**Kick-off: focus drive for the indoor camera**

We sell surveillance cameras online, and our commonest return is a camera that arrives out of focus or with its focus stuck. For the next lens we need our own miniature linear stepper slide actuator, which moves the focus group to and fro. Plan for 500,000 a year, at about 1.50 dollars each.

**Work.** The focus group weighs 5 g and rides on its own two shafts. The drive gives 0.5 N at 20 mm/s over 17 mm between end stops; the lens uses the middle 15 mm. Steps must be no coarser than 0.03 mm, and less than 0.03 mm may be lost on reversal. The group must stay put in any attitude with the current off.

**Supply and duty.** The camera has two H-bridges on 5 V, and allows 2 W. A focus run lasts at most 2.5 s, and the drive is on for 10% of the time. The air inside the camera reaches 60 °C. Nothing may fog the lens.

**Fit.** The lens housing is fixed. It has a flat seat with two 1.2 mm pegs, 17.6 mm apart along the travel, and one M1.6 thread, 21.5 mm along from the first peg and 4.2 mm to the side. From 2 mm behind the first peg, the seat opens into a pocket 3 mm deep. The drive may be 37 mm long, 16 mm wide and 9.5 mm high above the seat, and weigh 3.5 g. The lens team will shape the group's pick-up to suit your output, and the flex circuit to suit your terminals, which will be soldered.

**Abuse.** A packed camera must survive a 1 m drop. If the group jams or somebody pushes it, the drive must give way below 5 N and work again afterwards. The camera finds its zero with its own sensor at each start.

Processes and suppliers are open.

---

**What the focus group asks for**

The group weighs 0.005 × 9.81 = 0.05 N, so the 0.5 N is nearly all friction and reserve. The hard demands are fine steps, little lost motion, and an output that yields before it breaks. In a drop, 5 g reaches 4 N at only about 80 g of shock, so the group will push the drive harder than the motor ever does.

**A screw on the rotor's own shaft**

A motor beside the screw, with a gear pair, would be shorter, but it adds backlash, shafts and bearings. In line, the unit comes to 33.6 mm of the 37 allowed, so folding it buys nothing. A separate screw behind a coupling would need bearings of its own. The screw is therefore the rotor's shaft.

A ten-pole, two-phase motor makes 20 steps a turn. A 1 mm lead would give 0.05 mm steps, which are too coarse. A 0.25 mm lead would need 1,600 steps a second. A lead of 0.5 mm gives 0.025 mm steps, and 20 mm/s takes 40 turns or 800 steps a second.

The distance between the walls follows: 17 mm travel, 6.1 mm carriage, a 0.25 mm toe that meets the near wall and a 0.45 mm bearing flange that stops the far end make 23.8 mm.

**An output that lets go**

A closed nut needs play to run, and that play appears at each reversal. If the lens jams, the nut also has no way out. Instead, a carriage holds a small hinged rack, whose three teeth a spring presses into the thread. The spring's 1.7 N mm act 2.6 mm from the pivot, which gives 0.65 N at the teeth. With flanks at 30°, the teeth climb out at about 0.65 / tan 30° = 1.1 N before friction; at 0.5 N the lifting force is only 0.29 N. The same coil is squeezed along the pivot pin, and takes up the rack's end play.

Carriage and rack are acetal mouldings, which slide well on steel. The screw is 1.7 mm stainless steel, polished on its crests.

**One rod and a thin floor**

The lens group has its own shafts, so the carriage doesn't have to hold it in line. A second rod would be one more piece to align. One 0.98 mm stainless rod, 2.45 mm beside the screw, guides the carriage, and a fork round the screw with 0.05 mm of play stops it turning. The fork's lower jaw meets the downward part of the teeth's push on the screw. The sideways part, 0.65 × sin 45° = 0.46 N, remains between screw and rod.

The screw runs 3.0 mm above the seat, and the carriage's sole passes 0.7 mm above it. The bracket is 0.4 mm stainless sheet, with both end walls turned up from one blank. Its 285 mm² weigh 285 × 0.4 × 0.0079 = 0.9 g. A sheet of 0.8 mm would foul the sole, and take the 3 g unit to 3.9 g.

**Torque from a 6.5 mm can**

Thrust alone takes 0.5 × 0.5 / 2π = 0.04 mN m. Friction in teeth, fork and pivots raises that to an estimated 0.26. I estimate that the motor starts with 0.40 and runs with 0.5. At equal length, torque falls at least with the square of the diameter, so a 5 mm can would start with 0.40 × 0.59 = 0.24: too little.

Each phase is a ring coil between a drawn cup and a flat yoke, both of galvanised soft steel with five claws. The cup's claws stand 9° off symmetry, so a second, identical half turned round lies 18° on. One set of tools thus makes both halves, which the price wants.

A coil has 168 turns of 0.05 mm wire at a mean diameter of 5.43 mm. That is 2.87 m and 25 ohms, so 0.2 A and 1 W a phase. The magnet is a bought neodymium sleeve, 3.5 mm across in a 3.8 mm bore, with a groove under the inner yokes to keep the detent torque low.

**Ball pivots, set unit by unit**

Miniature ball bearings would eat into the price. The shaft instead runs between two bought 0.8 mm balls in moulded cups. The far cup is staked into the bracket. The rear one slides in a steel holder, and a 0.1 mm spring cap presses it forward with about 1.0 N. With tolerances that force may fall to 0.7 N, still above the working thrust, so the screw doesn't shift on reversal.

The lengths along the screw vary more than the spring can absorb, so the cap is set on each unit before it is welded. After 0.04 mm of give it stops the rear cup, and the cups' bores catch the journals in a knock.

**Terminals that meet solder**

The bobbins are nylon, which soldering heat would soften. The four bronze pins therefore stand in a separate block of glass-filled PPS, pressed over steel tabs of the inner yokes. The coil ends are wrapped on the pins. Nothing electrical moves, so there is no cable to guide.

**Processes for half a million**

Bracket, cups, yokes and cap come from press tools. Carriage, rack, bobbins, block and bearing cups are moulded; the sliding bores are reamed, since moulding alone would not hold 0.02 mm of play. The bearing holder is metal injection moulded, because it combines lugs, flats and a pocket in 1.2 mm of height. The screw is cold headed with both journals and ball seats. Our rolls form only fastening threads, so its thread is cut on a lathe, which costs more.

**Closed from the rear**

Spring, rack and pivot pin go into the carriage first. The slider is held between the walls, and the rod passes in from the motor's side; the can later covers its end. The front cup is welded on. The windings, already soldered to their pins, follow, then the rear cup with its holder. The far bearing is staked, and its ball then set in grease. The rotor then enters through the holder's 3.8 mm bore, and its thread picks up the rack. Rear ball, bearing and cap close the unit. It is not repaired: one screw and four solder joints free it for exchange.

**Check against the brief**

- Length 33.6 of 37, width 14.4 of 16: met. Height is 8.0 mm, or 8.4 with the rack lifted, of 9.5: met. The pins reach 2.4 mm into the 3 mm pocket: met.
- Mass about 3 g of 3.5, from volumes: met.
- Pegs and screw: met, with 1.3 mm holes 17.6 mm apart, and a 1.7 mm hole 21.5 mm along and 4.2 mm aside. The only screw is at the far end, so the motor's overhang needs watching in the drop test; the plate's bending must first be worked out for the packed camera's shock.
- Travel 17.0 mm nominal, with 1 mm spare at each end of the used range: met. Step 0.025 mm: met.
- Lost motion: estimated at 0.02 mm, to be tested. If the carriage rocks through the rod's 0.02 mm of play, the horn's tip, 4.5 mm above the teeth, loses 2 × 0.02 / 6.1 × 4.5 = 0.03 mm, which alone uses up the allowance. Whether the rack's spring prevents this must be worked out before release; if it doesn't, the horn must be shorter or the rod's play smaller.
- 0.5 N at 20 mm/s: to be tested. At its hottest the motor starts with an estimated 0.28 mN m against 0.26. If the grease is lost the need rises to 0.38, and a hot start fails. The motor therefore still needs more torque within its 2 W, perhaps from a longer can in the 3.4 mm left free.
- Holding without current: the group's weight turns the screw with 0.05 × 0.5 / 2π = 0.004 mN m, against an estimated detent of 0.07. To be tested.
- 5 V and 2 W: 2.0 W nominal with both phases on, which leaves no margin. A cold coil has less resistance and takes more: not met. Before release the camera's bridges must be shown to limit each phase to 0.2 A, or 2 × 5 × 0.2 = 2.0 W in all; the draw of a cold coil is to be tested.
- Heat: at 3 s and 15% duty I estimate 97 °C in the iron and 117 °C in the coil, for a 120 °C magnet and 155 °C wire; the nylon bobbins' limit is still to be compared. To be tested. There is no cut-out, so the camera must keep to the duty. If its software hangs with the current on, the motor could burn, so before release the camera needs a hardware timer that switches its bridges off after 3 s, whatever the software does. The model still lacks both this timer and the bridges' current limit.
- Giving way below 5 N: estimated at 2.3 N greased and 4 N dry, to be tested. So are its work afterwards and the 1 m drop.
- Fogging: the grease is a low-outgassing PTFE type; to be tested, with the magnet's glue and the solder flux.
- Price: not costed; quotes for 500,000 a year must be set against the 1.50 dollars. Like halves, pressed and moulded pieces and ball pivots serve it; the cut thread and the setting of each cap work against it.

design.py (build123d, millimetres) builds the pieces and their assembly, and ends with product, the parts list, where each made piece names the folder of its shop programs. Its other words: bodies: what moves as one, the first standing still; joins: how the copies of a body hold; joints: a tree, each at 0 in the pose drawn; flexible: thin and springy; stops: copies that meet at the end of a range; couples: gears, screws, belts and cables; springs: their two ends; cables: drawn only; order: each copy with the way it comes from, and how far; show: about six seconds of the product at work; stands: false if it is held, hung or bolted down; mounted: what a wall, door or bench holds; set: formed after fitting; part_of: the larger machine; in_place: wound, tied or threaded where it sits; yearly: how many are made in a year; spec: the ratings, loads, sizes and flows of such a product; lead: screwed in along its way; drives: what moves each axis; tools: tool points with their payload; tolerances: datums, sizes and fits that matter, by piece. Part 1 of 2:

FILE: design.py
"""Miniature focus slide: a 6.5 mm claw-pole stepper, its lead screw, and a sprung rack on a guide rod."""
from math import atan, cos, degrees, hypot, pi, radians, sin, sqrt, tan

from build123d import *


# Bracket: x from the screw toward the ear, y from the motor's face, z from the plate's underside
SHEET = 0.4
BEND_R = 0.4
AXIS_HEIGHT = 3.0
FAR_WALL = 24.2  # inner face
WALL_RIGHT = 3.5
WALL_SHOULDER, SHOULDER_R, WALL_CORNER_R = 3.3, 0.8, 0.4
FAR_WALL_LEFT = -2.3
PLATE_LEFT, PLATE_WAIST, PLATE_RIGHT, PLATE_END = -3.75, -2.5, 6.0, 23.6
WAIST_FROM, WAIST_TO = 8.9, 21.9
EAR_LEFT, EAR_RIGHT, EAR_END = 4.7, 10.6, 26.0
EAR_ROOT, EAR_TIP = 21.4, 22.4
RELIEF_W, RELIEF_DEPTH = 0.5, 0.3
CARRIER_NOTCHES = (8.6, 14.3)
NOTCH_R, NOTCH_DEPTH = 1.0, 0.15
MOUNT_HOLES = [(4.8, 2.7, 1.3), (4.8, 20.3, 1.3), (9.0, 24.2, 1.7)]  # x, y, d: two for pegs of 1.2, and M1.6 clearance in the ear
SHAFT_HOLE = 2.2
BEARING_HOLE = 2.7
NEAR_BEND = SHEET + BEND_R
FAR_BEND = FAR_WALL - BEND_R

# Guide rod: it slips through the near wall, and its tip is pressed into the far wall up to the shoulder. The can covers its near end
ROD_X = 2.45
ROD_BORE, ROD_TIP_HOLE = 1.0, 0.8  # reamed, in the carriage and in the far wall
ROD_D, ROD_TIP_D = ROD_BORE - 0.02, ROD_TIP_HOLE + 0.02
ROD_HOLE = ROD_D + 0.01
ROD_FROM, ROD_TO, ROD_CHAMFER = 0.05, FAR_WALL + SHEET + 0.2, 0.1

# Stator: two like halves, back to back; angles run from +x, with the top at 90
CAN_D = 6.5
HALF_LENGTH = 3.25
IRON = 0.3
CUP_CORNER, SEAM_BREAK = 0.15, 0.04
CUP_BORE = CAN_D - 2 * IRON
KEY_X, KEY_NOTCH, KEY_NOTCH_DEPTH, KEY_RELIEF = 0.3, 1.8, 0.4, 0.25
KEY_W = KEY_NOTCH - 0.04
SPOT_ANGLE, SPOT_DEPTH, SPOT_R = 23, 0.06, 2.5  # the hollow of the weld on each side of the seam
CLAWS = 5  # on each yoke, for ten poles and 18 degree steps
STATOR_BORE = 3.8
YOKE_HOLE = 5.1
YOKE_D = CUP_BORE - 0.04
CLAW_ROOT, CLAW_TIP, CLAW_HEIGHT, CLAW_R = 1.3, 0.3, 1.95, 0.25
CUP_CLAW_ANGLE = 9  # 9 degrees off symmetry, so the reversed half lies 18 degrees on
YOKE_CLAW_ANGLE = 180 - CUP_CLAW_ANGLE - 180 / CLAWS
CLAW_BEND = STATOR_BORE / 2 + IRON + CLAW_R
WINDOW_W, WINDOW_DEPTH = 3.0, 1.1  # for the yokes' terminal tabs and the coil ends

# Pilots: pegs of the wall and of the bobbins, and lugs of the bearing holder, enter the yokes' holes between the claws
PILOT_D, PILOT_H = YOKE_HOLE - 0.04, 0.2
PEG_D = 0.6
PEG_R = (PILOT_D - PEG_D) / 2
WALL_PEGS = [CUP_CLAW_ANGLE + k * 360 / CLAWS + beside for k, beside in ((1, -26), (3, -26), (4, 26))]
BOBBIN_PEGS = (18, 234)

# Bobbin, winding and terminals
BOBBIN_WALL = 0.45  # as thin as nylon fills
BOBBIN_BORE, BARREL_D, BOBBIN_D, BOBBIN_CHAMFER, BOBBIN_FILLET = 3.9, 5.04, 5.84, 0.58, 0.1
CLAW_PLAY = 0.03
GATE_R, GATE_RELIEF = 2.1, 0.4  # the gate lies on the end of the first peg, and a hollow of the other bobbin takes its vestige
BOBBIN_ROOM = HALF_LENGTH - 2 * IRON
BOBBIN_LENGTH = BOBBIN_ROOM - 0.1
CRUSH_PIPS, CRUSH_R, CRUSH_D, CRUSH = 3, 2.7, 0.3, 0.04  # they give as the can closes, and keep the yokes tight
COIL_D, COIL_WIRE = 5.82, 0.05
PIN_W, PIN_LENGTH, PIN_PITCH, PIN_SEAT = 0.3, 1.7, 0.85, 0.7
PIN_HOLE = 0.33  # round, so that the square pin's corners bite
YOKE_TAB_X, YOKE_TAB_W, YOKE_TAB_REACH = 0.6, 0.7, 3.5
BLOCK_PLAY, BLOCK_PRESS = 0.04, 0.1  # the block clocks the phases: its slots clear the yokes' tabs, and barbs bite into their ends
BARB_W, BARB_LEAD, BARB_LAND = YOKE_TAB_W + BLOCK_PLAY + BLOCK_PRESS, 0.2, 0.08
BLOCK_W, BLOCK_T, BLOCK_REACH = 3.6, 1.7, 4.4
BLOCK_H = BLOCK_REACH - CUP_BORE / 2
PIN_PLACES = (PIN_PITCH / 2, 3 * PIN_PITCH / 2)
AXIS_Z = BLOCK_REACH - PIN_SEAT + PIN_LENGTH  # the pin tips are the lowest point
PLATE_Z = AXIS_Z - AXIS_HEIGHT

# Lead screw and rotor: places are y along the slide
SCREW_D, LEAD = 1.7, 0.5
THREAD_DEPTH, THREAD_ROOT, FLANK = 0.22, 0.1, 30  # flanks that cam the rack out on overload, greased or dry
THREAD_PHASE = 0.2  # where the groove crosses +x
MAGNET_D, MAGNET_LENGTH = 3.5, 5.2
MAGNET_GROOVE_D, MAGNET_GROOVE_W = 2.7, 0.8  # under the inner yokes: it parts the phases, and keeps the detent torque low
SHAFT_FROM, SHAFT_TO = -6.25, 24.6
JOURNAL_D, JOURNAL_CHAMFER, CONE_D = 1.2, 0.05, 0.9
MAGNET_BORE = JOURNAL_D + 0.02
THREAD_FROM, THREAD_TO = (MAGNET_LENGTH + SCREW_D - MAGNET_BORE) / 2 - HALF_LENGTH, 23.4  # the magnet seats on the cone before the thread
BALL_D = 0.8
BALL_OUT = BALL_D / sqrt(2) - CONE_D / 2  # from the shaft's end to the ball's centre

# Pivot bearings: the balls centre the shaft in round seats, and the bores catch the journals in a knock
JOURNAL_BORE = JOURNAL_D + 0.05
SEAT_R, END_GAP = BALL_D / 2 + 0.02, 0.1
FLANGE_D, FLANGE_ROUND = 3.2, 0.3
FLANGE_T = 0.45  # thick enough for acetal to fill
SPIGOT_D, NOSE_D, NOSE_END, LEAD_IN = BEARING_HOLE - 0.1, 2.3, 1.8, 0.1
STAKE_D, STAKE_T = 3.3, 0.3  # the far bearing's ring, formed hot behind the wall
REAR_BEARING_D, REAR_BEARING_LENGTH, GATE_FLAT = STATOR_BORE - 0.02, 1.4, 1.5
SHOCK_GAP = 0.04  # after which the cap stops the rear bearing's rim
DISH_D, DISH_DEPTH, PIP_D = 2.8, 0.4, 0.3

# Bearing holder, and the spring cap of full-hard strip that slides over its flats and is welded where it is set. Tongue and face flex
# together: they press the rotor with 1.0 N, until the shock stop takes over
HOLDER_D, HOLDER_T, HOLDER_FLATS = 6.2, 1.0, 5.5
HOLDER_BORE = STATOR_BORE  # reamed: the welding mandrel and the magnet pass through
CAP_SET, CAP_PLAY = 0.2, 0.05  # a pocket under the cap lets it be set to the length of bracket, can and rotor
POCKET_FLOOR = HOLDER_T - CAP_SET
HOLDER_EDGE, FLAT_EDGE = 0.1, 0.3
RECESS_W, RECESS_DEPTH, RECESS_H = 2.4, 0.2, 0.1
CAP_T, CAP_OPENING, CAP_ANGLE = 0.1, 2.8, 45
CAP_R = 4 * CAP_T  # the least that hard strip bears
CAP_EDGE, CAP_RELIEF = 2.7, 0.5
TAB_W, TAB_L, TAB_PLAY = 1.7, 0.8, 0.01
TONGUE_W, TONGUE_RELIEF, TONGUE_ANGLE = 1.4, 0.25, -25
TONGUE_ROOT = sqrt((CAP_OPENING / 2 - TONGUE_RELIEF)**2 - (TONGUE_W / 2 + TONGUE_RELIEF)**2)  # where the round ends of its slit begin
JOGGLE_ANGLE, JOGGLE_FLAT = 25, 0.12  # two bends sink the tongue's end, so that it lies square on the pip
PIP_DEPTH = (2 * CAP_R + CAP_T) * (1 - cos(radians(JOGGLE_ANGLE))) + JOGGLE_FLAT * sin(radians(JOGGLE_ANGLE))
TONGUE_PRELOAD = 10  # degrees further than it sits, 0.1 at the pip
TAB_BEND = HOLDER_FLATS / 2 + TAB_PLAY - CAP_R
CAP_Y = -2 * HALF_LENGTH - HOLDER_T  # inner face

# Carriage: x and z from the screw's axis, y from its front face
SLIDER_Y = 10.3
SLIDER_LENGTH, NEAR_CHEEK, FAR_CHEEK, LUG_T = 6.1, 1.65, 0.9, 0.75
SOLE, FLOOR_T, CHEEK_TOP = -2.3, 0.9, 2.8
FLOOR = SOLE + FLOOR_T
SADDLE_LEFT, CHEEK_LEFT, SOLE_RIGHT, CHEEK_RIGHT = -0.9, -1.35, 3.7, 3.2
SCREW_SLOT, SLOT_MOUTH, SLOT_LEAD_IN = SCREW_D + 0.05, 0.3, 0.15
SLOT_END = (0.1, 0.02)  # the play lies above and behind the screw: the rack's spring holds the lower jaw against it
TOE, TOE_LEFT, SOLE_ROUND, LEDGE = 0.25, 2.4, 0.2, 0.2
BOSS_END, BOSS_TOP = 2.5, 1.05
RIB_LEFT, RIB_RIGHT = 1.0, 1.85
NEAR_LUGS = [[(CHEEK_LEFT, CHEEK_TOP), (0.8, CHEEK_TOP), (0.55, 3.6, 0.4), (-0.3, 4.2, 0.3), (CHEEK_LEFT, 4.2, 0.15)],
             [(2.0, CHEEK_TOP), (CHEEK_RIGHT, CHEEK_TOP), (3.05, 3.3, 0.15), (2.15, 3.3, 0.15)]]
FAR_LUGS = [[(CHEEK_LEFT, CHEEK_TOP), (0.45, CHEEK_TOP), (0.25, 3.25, 0.15), (-1.5, 3.25, 0.15)],
            [(1.8, CHEEK_TOP), (CHEEK_RIGHT, CHEEK_TOP), (2.85, 3.6, 0.3), (1.8, 3.6, 0.3)]]
PIVOT = (1.4, 2.3)
KEYHOLE, KEYHOLE_MOUTH, LIP_W, LIP_H = 1.0, 0.5, 0.4, 0.15  # reamed; the spring seats the pin against the two lips of the mouth
HEAD_RECESS, HEAD_RECESS_DEPTH = 1.4, 0.35

# Rack, in the carriage's frame. The spring holds its collar against the near cheek; the play lies at the far one
RACK_PLAY, EDGE_R = 0.1, 0.15
COLLAR_D, COLLAR_T = 1.5, 0.1
RACK_FROM, RACK_TO = NEAR_CHEEK + COLLAR_T, SLIDER_LENGTH - FAR_CHEEK - RACK_PLAY
POCKET_FROM, POCKET_TO, JAW_TO = 2.6, 4.45, 3.6
RACK_BOTTOM, RACK_TOP, RACK_LEFT, RACK_RIGHT = 1.25, 3.6, -1.75, 3.3
BACK_LEFT, BACK_RIGHT = 0.25, 2.95
SIDE_INNER, SIDE_TOP = 2.55, 2.9
JAW_EDGE = [(0.5, RACK_BOTTOM), (0.5, 2.65), (1.0, 3.15), (1.0, RACK_TOP)]  # holds the spring's coil in line for the pin
RAMP_L, RAMP_H = 0.3, 0.4  # squeezes the coil as the rack goes in
HORN = [(RACK_LEFT, 3.1), (-1.05, RACK_TOP), (-1.35, 5.0), (-2.2, 5.0)]
HORN_FROM, HORN_TO, HORN_ROUND = 2.2, 3.0, 0.2
SPUR_W, SPUR_H, SPUR_L = 0.45, 0.5, 0.7
REST_LEFT, REST_W, REST_L, REST_H = -1.3, 0.6, 0.5, 0.5  # without the screw it lies on the near cheek, 2 degrees past mesh
JAW_ANGLE = 45  # the teeth bear on the screw's upper left, square to their swing
JAW_FACE, JAW_HEEL, JAW_LEAD_IN, TOOTH_TIP, TEETH = 0.95, -1.2, 0.12, 0.69, 3
TOOTH_BELOW, TOOTH_ABOVE = 0.55, 1.15  # upward they run out into the rack's underside, so that they draw
TOOTH_PLAY = 0.002  # taken up by the spring
RACK_LIFT = 6  # degrees: on overload the teeth leave the thread after 3.5

# Pivot pin: pressed through both blocks of the rack until its head meets the recess; the spring then lifts the head by the rack's play
PIVOT_D = KEYHOLE - 0.02
PIVOT_HOLE = PIVOT_D - 0.03  # reamed; a fine knurl, which just passes the keyhole, bites in the front block
PIVOT_HEAD, PIVOT_HEAD_T, PIVOT_POINT, PIVOT_POINT_L = 1.3, 0.2, 0.65, 0.25
PIVOT_Y = HEAD_RECESS_DEPTH - RACK_PLAY  # under the head
PIVOT_LENGTH = SLIDER_LENGTH - PIVOT_Y

# Rack spring: a left-hand torsion and compression spring, wound tighter by its load. Its 1.7 N mm press the teeth in with 0.65 N;
# squeezed between the carriage's post and the rack, it takes up their play along the slide with 0.7 N
SPRING_WIRE, SPRING_R = 0.25, 0.7
SPRING_START, SPRING_WRAP, SPRING_PRELOAD, SPRING_SQUEEZE = 225, 1289, 45, 0.2  # three angles and a length
FIXED_LEG, MOVING_LEG = 1.3, 1.6  # on the carriage's ramp, and under the edge of the rack's side wall
NEST_FROM, NEST_TO, NEST_R = 2.75, 3.6, SPRING_R + SPRING_WIRE / 2 + 0.03  # the coil lies here until the pin is in
POST_FROM, POST_T, POST_TOP = 4.0, 0.4, 1.75
SPRING_END = SPRING_START - SPRING_WRAP
SPRING_LENGTH = POST_FROM - POCKET_FROM - SPRING_WIRE

STROKE = (round(SHEET + TOE - SLIDER_Y, 2), round(FAR_WALL - FLANGE_T - SLIDER_Y - SLIDER_LENGTH, 2))
FAR, REAR, UP, DOWN = [0, 1, 0], [0, -1, 0], [0, 0, 1], [0, 0, -1]
ON_FLOOR = (Align.CENTER, Align.CENTER, Align.MIN)


def across(y):
    """The x-z sketch plane at y."""
    return Plane.XZ.offset(-y)


def polar(r, angle):
    return r * cos(radians(angle)), r * sin(radians(angle))


def rounded(corners):
    """A face from corners (x, y) or (x, y, radius), counter-clockwise."""
    with BuildSketch(mode=Mode.PRIVATE) as face:
        Polygon(*[c[:2] for c in corners], align=None)
        for corner in corners:
            if len(corner) == 3:
                fillet(face.vertices().sort_by_distance((*corner[:2], 0))[0], corner[2])
    return face.sketch


def elbow(centre, inner, thickness, start):
    """The section of a right-angle bend, running counter-clockwise from the angle start."""
    with BuildSketch(mode=Mode.PRIVATE) as section:
        with Locations(centre):
            Circle(inner + thickness)
            Circle(inner, mode=Mode.SUBTRACT)
            Rectangle(inner + thickness, inner + thickness, rotation=start, align=Align.MIN, mode=Mode.INTERSECT)
    return section.sketch


def plate_outline():
    relief_y, slope = NEAR_BEND + RELIEF_DEPTH, PLATE_WAIST - PLATE_LEFT
    with BuildSketch(mode=Mode.PRIVATE) as plate:
        add(rounded([
            (-CAN_D / 2, NEAR_BEND), (WALL_RIGHT, NEAR_BEND), (WALL_RIGHT, relief_y, 0.2), (WALL_RIGHT + RELIEF_W, relief_y, 0.2),
            (WALL_RIGHT + RELIEF_W, NEAR_BEND, 0.08), (PLATE_RIGHT, NEAR_BEND, 1.2), (PLATE_RIGHT, EAR_ROOT, 0.6),
            (EAR_RIGHT, EAR_TIP, 1.2), (EAR_RIGHT, EAR_END, 0.3), (EAR_LEFT, EAR_END, 0.6), (EAR_LEFT, PLATE_END, 0.4),
            (WALL_RIGHT, PLATE_END, 0.18), (WALL_RIGHT, FAR_BEND), (FAR_WALL_LEFT, FAR_BEND), (FAR_WALL_LEFT, PLATE_END, 0.18),
            (PLATE_LEFT, PLATE_END, 0.4), (PLATE_LEFT, WAIST_TO, 0.4), (PLATE_WAIST, WAIST_TO - slope, 0.6),
            (PLATE_WAIST, WAIST_FROM + slope, 0.6), (PLATE_LEFT, WAIST_FROM, 0.4), (PLATE_LEFT, relief_y, 0.2), (-CAN_D / 2, relief_y, 0.2)]))
        with Locations(*[(PLATE_RIGHT + NOTCH_R - NOTCH_DEPTH, y) for y in CARRIER_NOTCHES]):
            Circle(NOTCH_R, mode=Mode.SUBTRACT)
    return plate.sketch


def wall_outline(left):
    """An end wall above its bend: round like the can, and widened on the right for the rod."""
    r, rise = CAN_D / 2, WALL_SHOULDER - AXIS_HEIGHT
    reach = hypot(WALL_RIGHT, rise)
    x, z = polar(r, degrees(atan(rise / WALL_RIGHT) + atan(sqrt(reach**2 - r**2) / r)))
    with BuildSketch(mode=Mode.PRIVATE) as wall:
        with BuildLine():
            end = (left, AXIS_HEIGHT + sqrt(r**2 - left**2))
            Polyline(end, (left, NEAR_BEND), (WALL_RIGHT, NEAR_BEND), (WALL_RIGHT, WALL_SHOULDER), (x, AXIS_HEIGHT + z))
            ThreePointArc((x, AXIS_HEIGHT + z), (0, AXIS_HEIGHT + r), end)
        make_face()
        fillet(wall.vertices().sort_by_distance((WALL_RIGHT, WALL_SHOULDER, 0))[0], SHOULDER_R)
        if left > -r:
            fillet(wall.vertices().sort_by_distance((*end, 0))[0], WALL_CORNER_R)
    return wall.sketch


def make_bracket():
    with BuildPart() as bracket:
        with BuildSketch():
            add(plate_outline())
            for x, y, d in MOUNT_HOLES:
                with Locations((x, y)):
                    Circle(d / 2, mode=Mode.SUBTRACT)
        extrude(amount=SHEET)
        for y, left, hole, rod_hole, bend_y, start in ((0, -CAN_D / 2, SHAFT_HOLE, ROD_HOLE, NEAR_BEND, 180), (FAR_WALL, FAR_WALL_LEFT, BEARING_HOLE, ROD_TIP_HOLE, FAR_BEND, 270)):
            with BuildSketch(Plane.YZ.offset(left)):
                add(elbow((bend_y, NEAR_BEND), BEND_R, SHEET, start))
            extrude(amount=WALL_RIGHT - left)
            with BuildSketch(across(y)):
                add(wall_outline(left))
                with Locations((0, AXIS_HEIGHT)):
                    Circle(hole / 2, mode=Mode.SUBTRACT)
                with Locations((ROD_X, AXIS_HEIGHT)):
                    Circle(rod_hole / 2, mode=Mode.SUBTRACT)
            extrude(amount=SHEET, dir=FAR)
        # half-sheared pegs, which centre and clock the motor
        for y, mode in ((0, Mode.ADD), (SHEET, Mode.SUBTRACT)):
            with BuildSketch(across(y)):
                with Locations((0, AXIS_HEIGHT)):
                    with Locations(*[polar(PEG_R, angle) for angle in WALL_PEGS]):
                        Circle(PEG_D / 2)
            extrude(amount=PILOT_H, dir=REAR, mode=mode)
    return bracket.part


def rod_profile():
    """Radius and place along the rod, from the near end to the tip."""
    r, tip = ROD_D / 2, ROD_TIP_D / 2
    return [(r - ROD_CHAMFER / 2, ROD_FROM), (r, ROD_FROM + ROD_CHAMFER / 2), (r, FAR_WALL), (tip, FAR_WALL), (tip, ROD_TO - ROD_CHAMFER), (tip - ROD_CHAMFER, ROD_TO)]


def make_guide_rod():
    with BuildPart() as rod:
        with BuildSketch(Plane.XZ):
            Polygon((0, ROD_FROM), *rod_profile(), (0, ROD_TO), align=None)
        revolve(axis=Axis.Z)
    return rod.part


def claw():
    """One pole claw on +x: its root in the yoke's plane, the knee, and the tapered blade."""
    knee = IRON + CLAW_R
    with BuildPart(mode=Mode.PRIVATE) as pole:
        with BuildSketch(Plane.XZ):
            add(elbow((CLAW_BEND, knee), CLAW_R, IRON, 180))
            with Locations((CLAW_BEND, 0)):
                Rectangle(YOKE_HOLE / 2 - CLAW_BEND + 0.1, IRON, align=Align.MIN)
        extrude(amount=CLAW_ROOT / 2, both=True)
        with BuildSketch(Plane.YZ.offset(STATOR_BORE / 2)):
            Polygon((-CLAW_ROOT / 2, knee), (CLAW_ROOT / 2, knee), (CLAW_TIP / 2, CLAW_HEIGHT), (-CLAW_TIP / 2, CLAW_HEIGHT), align=None)
        extrude(amount=IRON)
    return pole.part


def cup_section(hole):
    """Half the section of the drawn cup, with a hole of that diameter in its bottom."""
    return rounded([(hole / 2, 0), (CAN_D / 2, 0, CUP_CORNER + IRON), (CAN_D / 2, HALF_LENGTH - SEAM_BREAK), (CAN_D / 2 - SEAM_BREAK, HALF_LENGTH),
                    (CUP_BORE / 2, HALF_LENGTH), (CUP_BORE / 2, IRON, CUP_CORNER), (hole / 2, IRON)])


def key_notch():
    """The notch for the inner yoke's key, with its relieved corners, as seen along y."""
    bottom = HALF_LENGTH - KEY_NOTCH_DEPTH
    with BuildSketch(mode=Mode.PRIVATE) as notch:
        with Locations((-KEY_X, bottom)):
            Rectangle(KEY_NOTCH, KEY_NOTCH_DEPTH + 0.02, align=(Align.CENTER, Align.MIN))
            with GridLocations(KEY_NOTCH - KEY_RELIEF / 2, 0, 2, 1):
                Circle(KEY_RELIEF / 2)
    return notch.sketch


def make_stator_cup():
    with BuildPart() as cup:
        with BuildSketch(Plane.XZ):
            add(cup_section(YOKE_HOLE))
        revolve(axis=Axis.Z)
        with PolarLocations(0, CLAWS, CUP_CLAW_ANGLE):
            add(claw())
        with BuildSketch(Plane.XZ):
            add(key_notch())
        extrude(amount=CAN_D, dir=FAR, mode=Mode.SUBTRACT)
        with Locations((0, 0, HALF_LENGTH)):
            Box(WINDOW_W, CAN_D, WINDOW_DEPTH, align=(Align.CENTER, Align.MAX, Align.MAX), mode=Mode.SUBTRACT)
        with Locations(*[Location((*polar(CAN_D / 2 - SPOT_DEPTH + SPOT_R, angle), HALF_LENGTH), (0, 0, angle)) for angle in (SPOT_ANGLE, 180 - SPOT_ANGLE)]):
            Cylinder(SPOT_R, CAN_D, rotation=(90, 0, 0), mode=Mode.SUBTRACT)
    return cup.part


def yoke_outline():
    """The ring, its key for the cup's notch, and its barbed tab for the terminal block."""
    with BuildSketch(mode=Mode.PRIVATE) as outline:
        Circle(YOKE_D / 2)
        with Locations((KEY_X, 0)):
            Rectangle(KEY_W, CAN_D, align=(Align.CENTER, Align.MIN))
        Circle(CAN_D / 2, mode=Mode.INTERSECT)
        with Locations((YOKE_TAB_X, 0)):
            Rectangle(YOKE_TAB_W, YOKE_TAB_REACH, align=(Align.CENTER, Align.MAX))
        with Locations((YOKE_TAB_X, -YOKE_TAB_REACH)):
            shank, crest, top = YOKE_TAB_W / 2, BARB_W / 2, BARB_LEAD + BARB_LAND
            barb = [(shank, 0), (crest, BARB_LEAD), (crest, top), (shank, top + crest - shank)]
            Polygon(*barb, *[(-x, y) for x, y in barb[::-1]], align=None)
    return outline.sketch


def make_inner_yoke():
    with BuildPart() as yoke:
        with BuildSketch():
            add(yoke_outline())
            Circle(YOKE_HOLE / 2, mode=Mode.SUBTRACT)
        extrude(amount=IRON)
        with PolarLocations(0, CLAWS, YOKE_CLAW_ANGLE):
            add(claw())
    return yoke.part


def claw_pockets(at_cup):
    """The five pockets in one end of the bobbin, which take the claws of the cup or of the inner yoke and clock them."""
    root, tip, depth = CLAW_ROOT / 2 + CLAW_PLAY, CLAW_TIP / 2 + CLAW_PLAY, CLAW_HEIGHT - IRON + CLAW_PLAY
    end, way, first = (BOBBIN_ROOM, -1, 180 - CUP_CLAW_ANGLE) if at_cup else (0, 1, YOKE_CLAW_ANGLE)
    side = [(root, 0), (root, CLAW_R), (tip, depth)]
    with BuildPart(mode=Mode.PRIVATE) as pockets:
        with BuildSketch(*[Plane.YZ.rotated((0, 0, first + k * 360 / CLAWS)).offset(BOBBIN_BORE / 2 - IRON) for k in range(CLAWS)]):
            corners = [(u, end + way * v) for u, v in side + [(-u, v) for u, v in side[::-1]]]
            Polygon(*corners[::way], align=None)
        extrude(amount=(STATOR_BORE - BOBBIN_BORE) / 2 + 2 * IRON + CLAW_PLAY)
    return pockets.part


def make_bobbin():
    """Stands on its inner yoke. Two pegs reach through this into the other half's yoke."""
    bore, barrel, rim, length = BOBBIN_BORE / 2, BARREL_D / 2, BOBBIN_D / 2, BOBBIN_LENGTH
    with BuildPart() as bobbin:
        with BuildSketch(Plane.XY.offset(-IRON - PILOT_H - LEAD_IN)):
            with Locations(*[polar(PEG_R, angle) for angle in BOBBIN_PEGS]):
                Circle(PEG_D / 2)
        extrude(amount=IRON + PILOT_H + LEAD_IN + BOBBIN_WALL)
        chamfer(bobbin.edges().group_by(Axis.Z)[0], LEAD_IN)
        with BuildSketch(Plane.XZ):
            add(rounded([(bore + BOBBIN_CHAMFER, 0), (rim, 0), (rim, BOBBIN_WALL), (barrel, BOBBIN_WALL, BOBBIN_FILLET),
                         (barrel, length - BOBBIN_WALL, BOBBIN_FILLET), (rim, length - BOBBIN_WALL), (rim, length - LEAD_IN), (rim - LEAD_IN, length),
                         (bore + BOBBIN_CHAMFER, length), (bore, length - BOBBIN_CHAMFER), (bore, BOBBIN_CHAMFER)]))
        revolve(axis=Axis.Z)
        with BuildSketch(Plane.XY.offset(length)):
            with PolarLocations(CRUSH_R, CRUSH_PIPS, 90):
                Circle(CRUSH_D / 2)
        extrude(amount=BOBBIN_ROOM - length + CRUSH)
        for at_cup in (False, True):
            add(claw_pockets(at_cup), mode=Mode.SUBTRACT)
        with Locations((*polar(GATE_R, 180 - BOBBIN_PEGS[0]), LEAD_IN / 2)):
            Sphere(GATE_RELIEF, mode=Mode.SUBTRACT)
    return bobbin.part


def make_terminal_block():
    """z = 0 on the face that the pins leave. Its top lies in the cups' window, where two slots take the barbed tabs of the inner yokes."""
    with BuildPart() as block:
        Box(BLOCK_W, BLOCK_T, BLOCK_H, align=ON_FLOOR)
        with BuildSketch(Plane.XY.offset(BLOCK_REACH - YOKE_TAB_REACH)):
            with Locations((YOKE_TAB_X, -IRON / 2), (-YOKE_TAB_X, IRON / 2)):
                Rectangle(YOKE_TAB_W + BLOCK_PLAY, IRON + BLOCK_PLAY)
        extrude(amount=BLOCK_H, mode=Mode.SUBTRACT)
        chamfer([edge for wire in block.faces().sort_by(Axis.Z)[-1].inner_wires() for edge in wire.edges()], LEAD_IN)
        with BuildSketch():
            with GridLocations(PIN_PITCH, 0, 4, 1):
                Circle(PIN_HOLE / 2)
        extrude(amount=PIN_SEAT, mode=Mode.SUBTRACT)
        chamfer([wire.edge() for wire in block.faces().sort_by(Axis.Z)[0].inner_wires()], LEAD_IN / 2)
    return block.part


def make_coil():
    with BuildPart() as coil:
        with BuildSketch():
            Circle(COIL_D / 2)
            Circle(BARREL_D / 2, mode=Mode.SUBTRACT)
        extrude(amount=BOBBIN_LENGTH - 2 * BOBBIN_WALL)
        fillet(coil.edges().filter_by(GeomType.CIRCLE), BOBBIN_FILLET)
    return coil.part


def make_terminal_pin():
    with BuildPart() as pin:
        Box(PIN_W, PIN_W, PIN_LENGTH, align=ON_FLOOR)
    return pin.part


def groove_half_width(r):
    return THREAD_ROOT / 2 + (r - SCREW_D / 2 + THREAD_DEPTH) * tan(radians(FLANK))


def screw_profile():
    """Radius and place along the blank, from the rear end to the far end."""
    journal, crest, step = JOURNAL_D / 2, SCREW_D / 2, (SCREW_D - JOURNAL_D) / 2
    return [(journal - JOURNAL_CHAMFER, SHAFT_FROM), (journal, SHAFT_FROM + JOURNAL_CHAMFER), (journal, THREAD_FROM - step), (crest, THREAD_FROM),
            (crest, THREAD_TO), (journal, THREAD_TO + step), (journal, SHAFT_TO - JOURNAL_CHAMFER), (journal - JOURNAL_CHAMFER, SHAFT_TO)]


def make_lead_screw():
    """Along z, with z = 0 at the motor's face. Right hand, one start."""
    root, over = SCREW_D / 2 - THREAD_DEPTH, SCREW_D / 2 + 0.03
    with BuildPart(mode=Mode.PRIVATE) as groove:
        with BuildLine() as turn:
            Helix(LEAD, LEAD, root)
        with BuildSketch(Plane.XZ):
            Polygon((root, -THREAD_ROOT / 2), (over, -groove_half_width(over)), (over, groove_half_width(over)), (root, THREAD_ROOT / 2), align=None)
        sweep(path=turn.line, is_frenet=True)
    with BuildPart() as screw:
        with BuildSketch(Plane.XZ):
            cone = CONE_D / 2
            Polygon((0, SHAFT_FROM + cone), (cone, SHAFT_FROM), *screw_profile(), (cone, SHAFT_TO), (0, SHAFT_TO - cone), align=None)
        revolve(axis=Axis.Z)
        with Locations(*[(0, 0, THREAD_PHASE + k * LEAD) for k in range(round(THREAD_FROM / LEAD) - 2, round(THREAD_TO / LEAD) + 1)]):
            add(groove.part, mode=Mode.SUBTRACT)
    return screw.part


def make_magnet():
    with BuildPart() as magnet:
        with BuildSketch():
            Circle(MAGNET_D / 2)
            Circle(MAGNET_BORE / 2, mode=Mode.SUBTRACT)
        extrude(amount=MAGNET_LENGTH / 2, both=True)
        with BuildSketch():
            Circle(MAGNET_D / 2)
            Circle(MAGNET_GROOVE_D / 2, mode=Mode.SUBTRACT)
        extrude(amount=MAGNET_GROOVE_W / 2, both=True, mode=Mode.SUBTRACT)
    return magnet.part


def make_pivot_ball():
    with BuildPart() as ball:
        Sphere(BALL_D / 2)
    return ball.part


def pivot_seat(mouth, shaft_end):
    """Half the section of a bearing's hollow: a lead-in, the journal's bore and the ball's round seat."""
    step, bore = shaft_end + END_GAP, JOURNAL_BORE / 2
    with BuildSketch(mode=Mode.PRIVATE) as hollow:
        Polygon((0, mouth), (bore + LEAD_IN, mouth), (bore, mouth + LEAD_IN), (bore, step), (0, step), align=None)
        with Locations((0, shaft_end + BALL_OUT + BALL_D / 2 - SEAT_R)):
            Circle(SEAT_R)
    return hollow.sketch


def make_far_bearing(staked=True):
    """z = 0 on the wall's inner face, z outward. Staking swells the spigot in its hole, and spreads the rest of it into a ring."""
    hole, spigot, ring, nose = BEARING_HOLE / 2, SPIGOT_D / 2, STAKE_D / 2, NOSE_D / 2
    shoulder = ((hole**2 - nose**2) * SHEET + (ring**2 - nose**2) * STAKE_T) / (spigot**2 - nose**2)
    hold = ([(hole, 0), (hole, SHEET), (ring, SHEET), (ring, SHEET + STAKE_T, LEAD_IN), (nose, SHEET + STAKE_T)] if staked
            else [(spigot, 0), (spigot, shoulder, LEAD_IN), (nose, shoulder)])
    with BuildPart() as bearing:
        with BuildSketch(Plane.XZ):
            add(rounded([(0, -FLANGE_T), (FLANGE_D / 2, -FLANGE_T, FLANGE_ROUND), (FLANGE_D / 2, 0), *hold, (nose, NOSE_END, LEAD_IN), (0, NOSE_END)]))
            add(pivot_seat(-FLANGE_T, SHAFT_TO - FAR_WALL), mode=Mode.SUBTRACT)
        revolve(axis=Axis.Z)
    return bearing.part


def make_rear_bearing():
    """z = 0 on the cap's inner face, z rearward. The tongue dips into the dish and presses the pip in its middle."""
    r, mouth, slope = REAR_BEARING_D / 2, -SHOCK_GAP - REAR_BEARING_LENGTH, DISH_DEPTH - PIP_DEPTH
    with BuildPart() as bearing:
        with BuildSketch(Plane.XZ):
            Polygon((0, mouth), (r - LEAD_IN, mouth), (r, mouth + LEAD_IN), (r, -SHOCK_GAP), (DISH_D / 2, -SHOCK_GAP),
                    (DISH_D / 2 - DISH_DEPTH, -DISH_DEPTH), (PIP_D / 2 + 3 * slope, -DISH_DEPTH), (PIP_D / 2, -PIP_DEPTH), (0, -PIP_DEPTH), align=None)
            add(pivot_seat(mouth, CAP_Y - SHAFT_FROM), mode=Mode.SUBTRACT)
        revolve(axis=Axis.Z)
        split(bisect_by=Plane.YZ.offset(GATE_FLAT), keep=Keep.BOTTOM)
    return bearing.part


def make_bearing_holder():
    """z = 0 on the rear cup, z rearward. Five lugs enter the cup between its claws; the cap stands over the pocket, and its tabs lie on the four flats."""
    with BuildPart() as holder:
        with BuildSketch():
            Circle(PILOT_D / 2)
        extrude(amount=-PILOT_H)
        chamfer(holder.edges().group_by(Axis.Z)[0], LEAD_IN / 2)
        with PolarLocations(0, CLAWS, 180 - CUP_CLAW_ANGLE - CAP_ANGLE):
            Box(HOLDER_D, CLAW_ROOT + 2 * CLAW_PLAY, PILOT_H, align=(Align.MIN, Align.CENTER, Align.MAX), mode=Mode.SUBTRACT)
        Cylinder(HOLDER_D / 2, HOLDER_T, align=ON_FLOOR)
        chamfer(holder.edges().group_by(Axis.Z)[-1], HOLDER_EDGE)
        flat = HOLDER_FLATS / 2
        for angle in range(0, 360, 90):
            with BuildSketch(Plane.XZ.rotated((0, 0, angle))):
                Polygon((flat, 0), (HOLDER_D, 0), (HOLDER_D, HOLDER_T), (flat - FLAT_EDGE - CAP_SET, HOLDER_T), (flat, POCKET_FLOOR - FLAT_EDGE), align=None)
            extrude(amount=HOLDER_D, both=True, mode=Mode.SUBTRACT)
        with PolarLocations(flat, 4):
            Box(2 * RECESS_DEPTH, RECESS_W, RECESS_H, align=ON_FLOOR, mode=Mode.SUBTRACT)
        with Locations((0, 0, POCKET_FLOOR)):
            Box(2 * (CAP_EDGE + CAP_PLAY), 2 * (CAP_EDGE + CAP_PLAY), CAP_SET, rotation=(0, 0, 45), align=ON_FLOOR, mode=Mode.SUBTRACT)
            CounterSinkHole(HOLDER_BORE / 2, HOLDER_BORE / 2 + LEAD_IN / 2, counter_sink_angle=90)
    return holder.part


def cap_outline():
    """The cap's face up to the bends of its four tabs."""
    with BuildSketch(mode=Mode.PRIVATE) as face:
        Rectangle(2 * TAB_BEND, 2 * TAB_BEND)
        Rectangle(2 * CAP_EDGE, 2 * CAP_EDGE, rotation=45, mode=Mode.INTERSECT)
        with PolarLocations(TAB_BEND - CAP_RELIEF / 5, 4):
            with Locations((0, (TAB_W + CAP_RELIEF) / 2), (0, -(TAB_W + CAP_RELIEF) / 2)):
                with Locations((CAP_RELIEF / 2, 0)):
                    SlotCenterToCenter(CAP_RELIEF, CAP_RELIEF, mode=Mode.SUBTRACT)
    return face.sketch


def tongue_outline():
    with BuildSketch(mode=Mode.PRIVATE) as outline:
        with Locations((CAP_OPENING / 2, 0)):
            SlotCenterToCenter(CAP_OPENING, TONGUE_W)
    return outline.sketch


def cap_opening():
    """The C-shaped slit that leaves the thrust tongue, rooted on +x."""
    with BuildSketch(mode=Mode.PRIVATE) as opening:
        Circle(CAP_OPENING / 2)
        add(tongue_outline(), mode=Mode.SUBTRACT)
        fillet(opening.vertices().group_by(Axis.X)[-1], TONGUE_RELIEF)
    return opening.sketch


def tongue():
    """The thrust tongue from its root on, joggled toward the rotor."""
    knee = TONGUE_ROOT - (CAP_R + CAP_T / 2) * tan(radians(JOGGLE_ANGLE / 2))
    foot = knee - PIP_DEPTH / tan(radians(JOGGLE_ANGLE))
    with BuildPart(mode=Mode.PRIVATE) as leaf:
        with BuildSketch(Plane.XZ.shift_origin((0, 0, -CAP_T / 2))):
            with BuildLine():
                FilletPolyline((TONGUE_ROOT + CAP_T, 0), (knee, 0), (foot, PIP_DEPTH), (-TONGUE_W, PIP_DEPTH), radius=CAP_R + CAP_T / 2)
            trace(line_width=CAP_T)
        extrude(amount=TONGUE_W, both=True)
        extrude(tongue_outline(), CAP_R, both=True, mode=Mode.INTERSECT)
    return leaf.part


def make_spring_cap():
    """z = 0 on the inner face, with the tabs toward +z."""
    with BuildPart(mode=Mode.PRIVATE) as tab:
        with BuildSketch(Plane.XZ):
            add(elbow((TAB_BEND, CAP_R), CAP_R, CAP_T, 270))
            with Locations((TAB_BEND + CAP_R, CAP_R)):
                Rectangle(CAP_T, TAB_L - CAP_R, align=Align.MIN)
        extrude(amount=TAB_W / 2, both=True)
    with BuildPart() as cap:
        with BuildSketch():
            add(cap_outline())
            add(cap_opening(), rotation=TONGUE_ANGLE, mode=Mode.SUBTRACT)
            with PolarLocations(TONGUE_ROOT, 1, TONGUE_ANGLE):
                Rectangle(CAP_OPENING / 2 + TONGUE_RELIEF, TONGUE_W, align=(Align.MAX, Align.CENTER), mode=Mode.SUBTRACT)
        extrude(amount=-CAP_T)
        add(tongue(), rotation=(0, 0, TONGUE_ANGLE))
        with PolarLocations(0, 4):
            add(tab.part)
    return cap.part


def side_x(z):
    """The carriage's leaning right side, above the sole's ledge."""
    foot = SOLE_RIGHT - LEDGE
    return foot + (CHEEK_RIGHT - foot) * (z - FLOOR) / (CHEEK_TOP - FLOOR)


def screw_slot():
    with BuildSketch(mode=Mode.PRIVATE) as slot:
        with Locations((SLOT_END[0] - SCREW_D / 2, SLOT_END[1])):
            SlotCenterToCenter(SCREW_D, SCREW_SLOT)
    return slot.sketch


def cheek_outline():
    """An end wall of the carriage: it forks round the screw, and has a keyhole for the pivot pin."""
    top = SLOT_END[1] + SCREW_SLOT / 2
    with BuildSketch(mode=Mode.PRIVATE) as cheek:
        Polygon((SADDLE_LEFT, FLOOR), (side_x(FLOOR), FLOOR), (CHEEK_RIGHT, CHEEK_TOP), (CHEEK_LEFT, CHEEK_TOP), (CHEEK_LEFT, top + SLOT_MOUTH), (SADDLE_LEFT, top), align=None)
        add(screw_slot(), mode=Mode.SUBTRACT)
        with Locations(PIVOT):
            Circle(KEYHOLE / 2, mode=Mode.SUBTRACT)
            Rectangle(KEYHOLE_MOUTH, KEYHOLE, align=(Align.CENTER, Align.MIN), mode=Mode.SUBTRACT)
    return cheek.sketch


def make_carriage():
    seat_x, seat_z = polar(SPRING_R + SPRING_WIRE / 2, SPRING_START)
    ramp_z = lambda x: PIVOT[1] + seat_z - (x - PIVOT[0] - seat_x) / tan(radians(SPRING_START))
    with BuildPart() as carriage:
        # sole, and its toe, which meets the near wall
        with BuildSketch(Plane.XY.offset(SOLE)):
            add(rounded([(SADDLE_LEFT, 0), (TOE_LEFT, 0), (TOE_LEFT, -TOE), (SOLE_RIGHT, -TOE, SOLE_ROUND), (SOLE_RIGHT, SLIDER_LENGTH), (SADDLE_LEFT, SLIDER_LENGTH)]))
        extrude(amount=FLOOR_T)
        fillet(carriage.edges().group_by(Axis.Z)[0].filter_by(Axis.Y).sort_by(Axis.X)[-1], EDGE_R)
        for y, thickness in ((0, NEAR_CHEEK), (SLIDER_LENGTH - FAR_CHEEK, FAR_CHEEK)):
            with BuildSketch(across(y)):
                add(cheek_outline())
            extrude(amount=thickness, dir=FAR)
        for y, thickness, lugs in ((0, LUG_T, NEAR_LUGS), (SLIDER_LENGTH - FAR_CHEEK, FAR_CHEEK, FAR_LUGS)):
            with BuildSketch(across(y)):
                for lug in lugs:
                    add(rounded(lug))
            extrude(amount=thickness, dir=FAR)
        # the keyholes' lips, thickened
        for start, end in ((LUG_T, NEAR_CHEEK), (SLIDER_LENGTH - FAR_CHEEK, SLIDER_LENGTH)):
            with BuildSketch(across(start)):
                with Locations((PIVOT[0], CHEEK_TOP)):
                    with GridLocations(KEYHOLE_MOUTH + LIP_W, 0, 2, 1):
                        Rectangle(LIP_W, LIP_H, align=(Align.CENTER, Align.MIN))
            extrude(amount=end - start, dir=FAR)
        # rod boss, whose top stops the rack
        with BuildSketch(across(0)):
            Polygon((RIB_LEFT, FLOOR), (side_x(FLOOR), FLOOR), (side_x(BOSS_TOP), BOSS_TOP), (RIB_LEFT, BOSS_TOP), align=None)
        extrude(amount=BOSS_END, dir=FAR)
        # rib, with the nest for the spring's coil, the ramp for its fixed leg, and the post that it pushes from
        for start, end, left, right in ((BOSS_END, NEST_FROM, BOSS_TOP, BOSS_TOP), (NEST_FROM, NEST_TO, POST_TOP, POST_TOP), (NEST_TO, POST_FROM, ramp_z(RIB_LEFT), ramp_z(RIB_RIGHT)),
                                        (POST_FROM, POST_FROM + POST_T, POST_TOP, POST_TOP), (POST_FROM + POST_T, SLIDER_LENGTH, BOSS_TOP, BOSS_TOP)):
            with BuildSketch(across(start)):
                Polygon((RIB_LEFT, FLOOR), (RIB_RIGHT, FLOOR), (RIB_RIGHT, right), (RIB_LEFT, left), align=None)
            extrude(amount=end - start, dir=FAR)
        with BuildSketch(across(NEST_FROM)):
            with Locations(PIVOT):
                Circle(NEST_R)
        extrude(amount=POST_FROM - NEST_FROM, dir=FAR, mode=Mode.SUBTRACT)
        # the rod's bore, the recess for the pin's head, and the lead-ins for rod and screw
        with Locations(across(0)):
            with Locations((ROD_X, 0)):
                CounterSinkHole(ROD_BORE / 2, ROD_BORE / 2 + LEAD_IN, counter_sink_angle=90)
            with Locations(PIVOT):
                Hole(HEAD_RECESS / 2, HEAD_RECESS_DEPTH)
        with BuildSketch(across(SLOT_LEAD_IN)):
            add(screw_slot())
        extrude(amount=SLOT_LEAD_IN, taper=-45, mode=Mode.SUBTRACT)
    return carriage.part


def tooth_places():
    """The middles of the rack's teeth along y: where the groove passes the jaw."""
    first = (THREAD_PHASE + LEAD * (180 + JAW_ANGLE) / 360 - SLIDER_Y - RACK_FROM - LEAD / 2) % LEAD + RACK_FROM + LEAD / 2
    return [first + k * LEAD for k in range(TEETH)]


def make_rack():
    rise = JAW_FACE / cos(radians(JAW_ANGLE))
    heel = (JAW_HEEL, rise + JAW_HEEL * tan(radians(JAW_ANGLE)))
    jaw = [HORN[1], HORN[0], (RACK_LEFT, heel[1]), heel, ((RACK_BOTTOM - rise) / tan(radians(JAW_ANGLE)), RACK_BOTTOM)]
    outward = Vector(-sin(radians(JAW_ANGLE)), 0, cos(radians(JAW_ANGLE)))
    along = Vector(outward.Z, LEAD / (pi * (SCREW_D - THREAD_DEPTH)), -outward.X)
    with BuildPart() as rack:
        # front block, jaw, side wall and back block, round the spring's pocket
        for start, end, corners in (
                (RACK_FROM, POCKET_FROM, [*jaw, (RACK_RIGHT, RACK_BOTTOM), (RACK_RIGHT, RACK_TOP)]),
                (POCKET_FROM, JAW_TO, [*jaw, *JAW_EDGE]),
                (POCKET_FROM, POCKET_TO, [(SIDE_INNER, RACK_BOTTOM), (RACK_RIGHT, RACK_BOTTOM), (RACK_RIGHT, SIDE_TOP), (SIDE_INNER, SIDE_TOP)]),
                (POCKET_TO, RACK_TO, [(BACK_LEFT, RACK_BOTTOM), (RACK_RIGHT, RACK_BOTTOM), (RACK_RIGHT, SIDE_TOP), (BACK_RIGHT, RACK_TOP, EDGE_R), (BACK_LEFT, RACK_TOP, EDGE_R)])):
            with BuildSketch(across(start)):
                add(rounded(corners))
            extrude(amount=end - start, dir=FAR)
        # output horn and the spur opposite it
        with BuildSketch(Plane.YZ.offset(HORN[3][0])):
            foot, top = HORN[0][1], HORN[2][1]
            add(rounded([(RACK_FROM, foot), (JAW_TO, foot), (JAW_TO, RACK_TOP), (HORN_TO, top, HORN_ROUND), (HORN_FROM, top, HORN_ROUND), (RACK_FROM, RACK_TOP)]))
        taper = extrude(amount=HORN[1][0] - HORN[3][0], mode=Mode.PRIVATE)
        with BuildSketch(across(RACK_FROM)):
            Polygon(*HORN, align=None)
        add(extrude(amount=JAW_TO - RACK_FROM, dir=FAR, mode=Mode.PRIVATE) & taper)
        with BuildSketch(Plane.YZ.offset(RACK_RIGHT - SPUR_W)):
            top = RACK_TOP + SPUR_H
            add(rounded([(RACK_FROM, RACK_TOP), (RACK_FROM + SPUR_L, RACK_TOP), (RACK_FROM + SPUR_L / 2, top, EDGE_R), (RACK_FROM, top, EDGE_R)]))
        extrude(amount=SPUR_W)
        # thrust collar, and the lug on which the rack rests until the screw is in
        with Locations(across(RACK_FROM)):
            with Locations(PIVOT):
                Cone(COLLAR_D / 2 + COLLAR_T, COLLAR_D / 2, COLLAR_T, align=ON_FLOOR)
            with Locations((REST_LEFT, SIDE_TOP)):
                Box(REST_W, REST_H, REST_L, align=Align.MIN)
        # lead-ins: for the screw on the jaw, and for the spring under the front block
        chamfer(rack.edges().sort_by_distance(outward * JAW_FACE + Vector(0, RACK_FROM, 0))[0], JAW_LEAD_IN)
        with BuildSketch(Plane.YZ.offset(JAW_EDGE[0][0])):
            Polygon((POCKET_FROM - RAMP_L, RACK_BOTTOM), (POCKET_FROM, RACK_BOTTOM), (POCKET_FROM, RACK_BOTTOM + RAMP_H), align=None)
        extrude(amount=SIDE_INNER - JAW_EDGE[0][0], mode=Mode.SUBTRACT)
        # teeth, slanted at the lead angle
        with BuildSketch(*[Plane((0, y, 0), x_dir=outward, z_dir=along).offset(-TOOTH_BELOW) for y in tooth_places()]):
            root = JAW_FACE + 0.01
            tip, base = groove_half_width(TOOTH_TIP) - TOOTH_PLAY, groove_half_width(root) - TOOTH_PLAY
            Polygon((TOOTH_TIP, -tip), (root, -base), (root, base), (TOOTH_TIP, tip), align=None)
        extrude(amount=TOOTH_BELOW + TOOTH_ABOVE)
        with Locations(across(NEAR_CHEEK)):
            with Locations(PIVOT):
                CounterSinkHole(PIVOT_HOLE / 2, PIVOT_HOLE / 2 + LEAD_IN / 2, counter_sink_angle=90)
    return rack.part


def pivot_profile():
    """Half the pin's section, from the head to the point; z = 0 under the head."""
    r, head = PIVOT_D / 2, PIVOT_HEAD / 2
    return [(0, -PIVOT_HEAD_T), (head - LEAD_IN, -PIVOT_HEAD_T), (head, LEAD_IN - PIVOT_HEAD_T), (head, 0), (r, 0),
            (r, PIVOT_LENGTH - PIVOT_POINT_L), (PIVOT_POINT / 2, PIVOT_LENGTH), (0, PIVOT_LENGTH)]


def make_pivot_pin():
    with BuildPart() as pin:
        with BuildSketch(Plane.XZ):
            Polygon(*pivot_profile(), align=None)
        revolve(axis=Axis.Z)
    return pin.part


def spring_points():
    """Tip of the fixed leg, start and end of the coil, tip of the moving leg. The coil runs along z, from the post toward the motor."""
    start = Vector(*polar(SPRING_R, SPRING_START), 0)
    end = Vector(*polar(SPRING_R, SPRING_END), SPRING_LENGTH)
    return start + Vector(*polar(FIXED_LEG, SPRING_START + 90)), start, end, end + Vector(*polar(MOVING_LEG, SPRING_END - 90))


def make_rack_spring():
    fixed_tip, start, end, moving_tip = spring_points()
    with BuildPart() as spring:
        with BuildLine() as path:
            Line(fixed_tip, start)
            add(Edge.make_helix(SPRING_LENGTH * 360 / SPRING_WRAP, SPRING_LENGTH, SPRING_R, lefthand=True).rotate(Axis.Z, SPRING_START))
            Line(end, moving_tip)
        with BuildSketch(Plane(fixed_tip, z_dir=start - fixed_tip)):
            Circle(SPRING_WIRE / 2)
        sweep(path=path.wire(), transition=Transition.TRANSFORMED)
    return spring.part


def forward(x, y, z):
    """A place whose z axis points along the slide to the far end; x and z are counted from the screw's axis."""
    return Location((x, y, AXIS_Z + z), (-90, 0, 0))


def rearward(y):
    return Location((0, y, AXIS_Z), (90, 0, 0))


# The stator's halves: z = 0 on the seam, z toward the cup's bottom, y up
HALVES = [Location((0, -HALF_LENGTH, AXIS_Z), (0, 0, turn)) * Location((0, 0, 0), (90, 0, 0)) for turn in (180, 0)]
SLIDER = Location((0, SLIDER_Y, AXIS_Z))
SPRING = rearward(SLIDER_Y + POST_FROM - SPRING_WIRE / 2) * Location(PIVOT)


def at(place, *point):
    return [round(v, 3) for v in (place * Location(point)).position]

if __name__ == "__main__":
    cup, yoke, bobbin, coil = make_stator_cup(), make_inner_yoke(), make_bobbin(), make_coil()
    pin, ball = make_terminal_pin(), make_pivot_ball()
    assembly = Compound(children=[
        Location((0, 0, PLATE_Z)) * make_bracket(),  # Bracket-1
        forward(ROD_X, 0, 0) * make_guide_rod(),  # Guide rod-1
        forward(0, FAR_WALL, 0) * make_far_bearing(),  # Far bearing-1
        *[half * Location((0, 0, HALF_LENGTH), (0, 180, 0)) * cup for half in HALVES],  # Stator cup
        *[half * yoke for half in HALVES],  # Inner yoke
        *[half * Location((0, 0, IRON)) * bobbin for half in HALVES],  # Bobbin
        *[half * Location((0, 0, IRON + BOBBIN_WALL)) * coil for half in HALVES],  # Coil
        Location((0, -HALF_LENGTH, AXIS_Z - BLOCK_REACH)) * make_terminal_block(),  # Terminal block-1
        *[half * Location((x, -AXIS_Z, 0), (-90, 0, 0)) * pin for half in HALVES for x in PIN_PLACES],  # Terminal pin
        rearward(-2 * HALF_LENGTH) * Location((0, 0, 0), (0, 0, CAP_ANGLE)) * make_bearing_holder(),  # Bearing holder-1
        rearward(CAP_Y) * make_rear_bearing(),  # Rear bearing-1
        forward(0, CAP_Y, 0) * Location((0, 0, 0), (0, 0, -CAP_ANGLE)) * make_spring_cap(),  # Spring cap-1
        *[forward(0, y, 0) * ball for y in (SHAFT_TO + BALL_OUT, SHAFT_FROM - BALL_OUT)],  # Pivot ball
        forward(0, 0, 0) * make_lead_screw(),  # Lead screw-1
        forward(0, -HALF_LENGTH, 0) * make_magnet(),  # Rotor magnet-1
        SLIDER * make_carriage(),  # Carriage-1
        SLIDER * make_rack(),  # Rack-1
        forward(PIVOT[0], SLIDER_Y + PIVOT_Y, PIVOT[1]) * make_pivot_pin(),  # Pivot pin-1
        SPRING * make_rack_spring(),  # Rack spring-1
    ])


def coil_end(half, x):
    """One end of a winding: out through the window, down the terminal block, and twice round its pin, where it is soldered."""
    lane, wrap, first = BLOCK_T / 2 + 2 * COIL_WIRE, PIN_W / sqrt(2) + COIL_WIRE / 2, BLOCK_REACH + 0.25
    way = [((x, -sqrt(COIL_D**2 / 4 - x**2), lane), (0, -1, 0)), ((x, -BLOCK_REACH, lane), (0, -1, 0))]
    for k in range(9):
        u, v = polar(1, -90 * k)
        way.append(((x + wrap * u, -first - k * COIL_WIRE / 3, wrap * v), (v, 0, -u)))
    turn = Location((0, 0, 0), half.orientation)
    return {"d": COIL_WIRE, "finish": "copper", "through": [["frame", at(half, *point), at(turn, *heading)] for point, heading in way]}


product = {
    "name": "Miniature lead screw stepper slide",
    "yearly": 500000,
    "pieces": {
        # the bracket's strip is half hard
        "Bracket": {"folder": "bracket", "material": "stainless steel 304", "finish": "stainless steel"},
        "Guide rod": {"folder": "guide_rod", "material": "stainless steel 304", "finish": "polished stainless steel"},
        "Far bearing": {"folder": "far_bearing", "material": "acetal (POM)", "finish": "black plastic", "set": True},
        # cups and yokes are of soft steel with a thin electroplated zinc coat, which laser spots bear
        "Stator cup": {"folder": "stator_cup", "material": "galvanised steel DX51D", "finish": "zinc steel"},
        "Inner yoke": {"folder": "inner_yoke", "material": "galvanised steel DX51D", "finish": "zinc steel"},
        "Bobbin": {"folder": "bobbin", "material": "PA6", "finish": "ivory plastic"},
        "Coil": {"bought": "enamelled copper wire 0.05, grade 1, class 155, stator winding of 168 turns, 25 ohm, 5 V 0.2 A", "material": "copper", "finish": "copper", "grams": 0.05},
        # the pins are soldered, so they stand in a block that bears the solder bath, clear of the nylon bobbins
        "Terminal block": {"folder": "terminal_block", "material": "PPS-GF40", "finish": "black plastic"},
        "Terminal pin": {"folder": "terminal_pin", "material": "phosphor bronze", "finish": "tin"},
        "Bearing holder": {"folder": "bearing_holder", "material": "stainless steel 304", "finish": "stainless steel"},
        # it keeps its close sliding fit in the warm motor
        "Rear bearing": {"folder": "rear_bearing", "material": "PPS-GF40", "finish": "black plastic"},
        "Spring cap": {"folder": "spring_cap", "material": "stainless spring steel 301", "finish": "stainless steel", "flexible": True},
        "Pivot ball": {"bought": "BALL 0.8"},
        # the shop's rolls form only fastening threads, so the headed blank is threaded on the lathe and polished
        "Lead screw": {"folder": "lead_screw", "material": "stainless steel 304", "finish": "stainless steel"},
        "Rotor magnet": {"bought": "neodymium ring magnet 3.5 x 1.22 x 5.2 with a middle groove, ten poles, N38H, 120 C", "material": "neodymium", "finish": "nickel", "grams": 0.31},
        "Carriage": {"folder": "carriage", "material": "acetal (POM)", "finish": "black plastic"},
        "Rack": {"folder": "rack", "material": "acetal (POM)", "finish": "black plastic"},
        "Pivot pin": {"folder": "pivot_pin", "material": "cold-heading steel C10C", "finish": "blackened steel"},
        "Rack spring": {"folder": "rack_spring", "material": "stainless spring steel 301", "finish": "stainless steel", "flexible": True},
    },
    "bodies": {
        "frame": ["Bracket-1"],
        "rotor": ["Lead screw-1", "Rotor magnet-1"],
        "slider": ["Carriage-1"],
        "rack": ["Rack-1", "Pivot pin-1", "Rack spring-1"],
    },
    "joins": [
        ["Guide rod-1", "Bracket-1", "press"],
        ["Far bearing-1", "Bracket-1", "stake"],
        # pulsed laser spot welds, on a stepped mandrel that fits the holder's bore, all the claws and the near wall's hole, and leaves to the rear;
        # those of the seam lie over the steel rims of the inner yokes
        ["Stator cup-1", "Bracket-1", "weld"],
        ["Stator cup-2", "Stator cup-1", "weld"],
        ["Bearing holder-1", "Stator cup-2", "weld"],
        # a probe presses the rear bearing with the preload and finds its rim. The cap, centred by its tabs, is pushed on until the shock gap
        # is left, and laser spots fix the two tabs that lie in line with the tongue
        ["Spring cap-1", "Bearing holder-1", "weld"],
        *[[f"Coil-{n}", f"Bobbin-{n}", "linked"] for n in (1, 2)],
        *[["Terminal block-1", f"Inner yoke-{n}", "press"] for n in (1, 2)],
        *[[f"Terminal pin-{n}", "Terminal block-1", "press"] for n in (1, 2, 3, 4)],
        ["Rotor magnet-1", "Lead screw-1", "glue"],
        ["Pivot pin-1", "Rack-1", "press"],
    ],
    "joints": [
        {"name": "focus", "type": "slide", "on": "frame", "moves": "slider", "at": at(SLIDER, ROD_X, 0, 0), "axis": FAR, "range": list(STROKE)},
        {"name": "rotor", "type": "hinge", "on": "frame", "moves": "rotor", "at": [0, 0, AXIS_Z], "axis": FAR},
        {"name": "rack lift", "type": "hinge", "on": "slider", "moves": "rack", "at": at(SLIDER, PIVOT[0], SLIDER_LENGTH / 2, PIVOT[1]), "axis": FAR, "range": [0, RACK_LIFT]},
    ],
    "stops": [
        {"joint": "focus", "at": STROKE[0], "between": ["Carriage-1", "Bracket-1"]},
        {"joint": "focus", "at": STROKE[1], "between": ["Carriage-1", "Far bearing-1"]},
        {"joint": "rack lift", "at": 0, "between": ["Rack-1", "Lead screw-1"]},
        {"joint": "rack lift", "at": RACK_LIFT, "between": ["Rack-1", "Carriage-1"]},
    ],
    "couples": [{"follows": "rotor", "drive": "focus", "ratio": -360 / LEAD, "between": ["Lead screw-1", "Rack-1"]}],
    "springs": [{"copy": "Rack spring-1", "from": ["slider", at(SPRING, *spring_points()[0])], "to": ["rack", at(SPRING, *spring_points()[3])]}],
    # 800 steps a second of 0.025 mm. With both phases on, the motor holds 0.58 mN m, starts with 0.40 and runs with 0.5. Rated thrust takes 0.26 with the friction of
    # teeth, fork and pivots (0.38 run dry). The rack skips at the peak, with 0.34 mN m; a standing slider gives way at 2.3 N (4 N dry)
    "drives": [{"joint": "focus", "by": ["Stator cup-1", "Rotor magnet-1"], "rated": 0.5, "peak": 1.2, "speed": 20}],
    "tools": [{"on": "Rack-1", "at": at(SLIDER, HORN[2][0], HORN_TO, HORN[2][1]), "payload_kg": 0.005}],
    # Supply: 5 V, 0.5 A from the camera, through its two H-bridges; there is no brake, encoder, sensor or stop button
    # Duty is intermittent: 2 W for 3 s at a time, and for 15% of the time. The iron then stands 37 K over the air, and a running coil 57 K
    # The camera keeps to this and cuts the current at rest, where the thread's friction holds the slider
    # Phase A: Coil-1, 25 ohm, 0.2 A, on Terminal pin-1 and -2. Phase B: Coil-2, on Terminal pin-3 and -4
    "cables": [coil_end(half, x) for half in HALVES for x in PIN_PLACES],
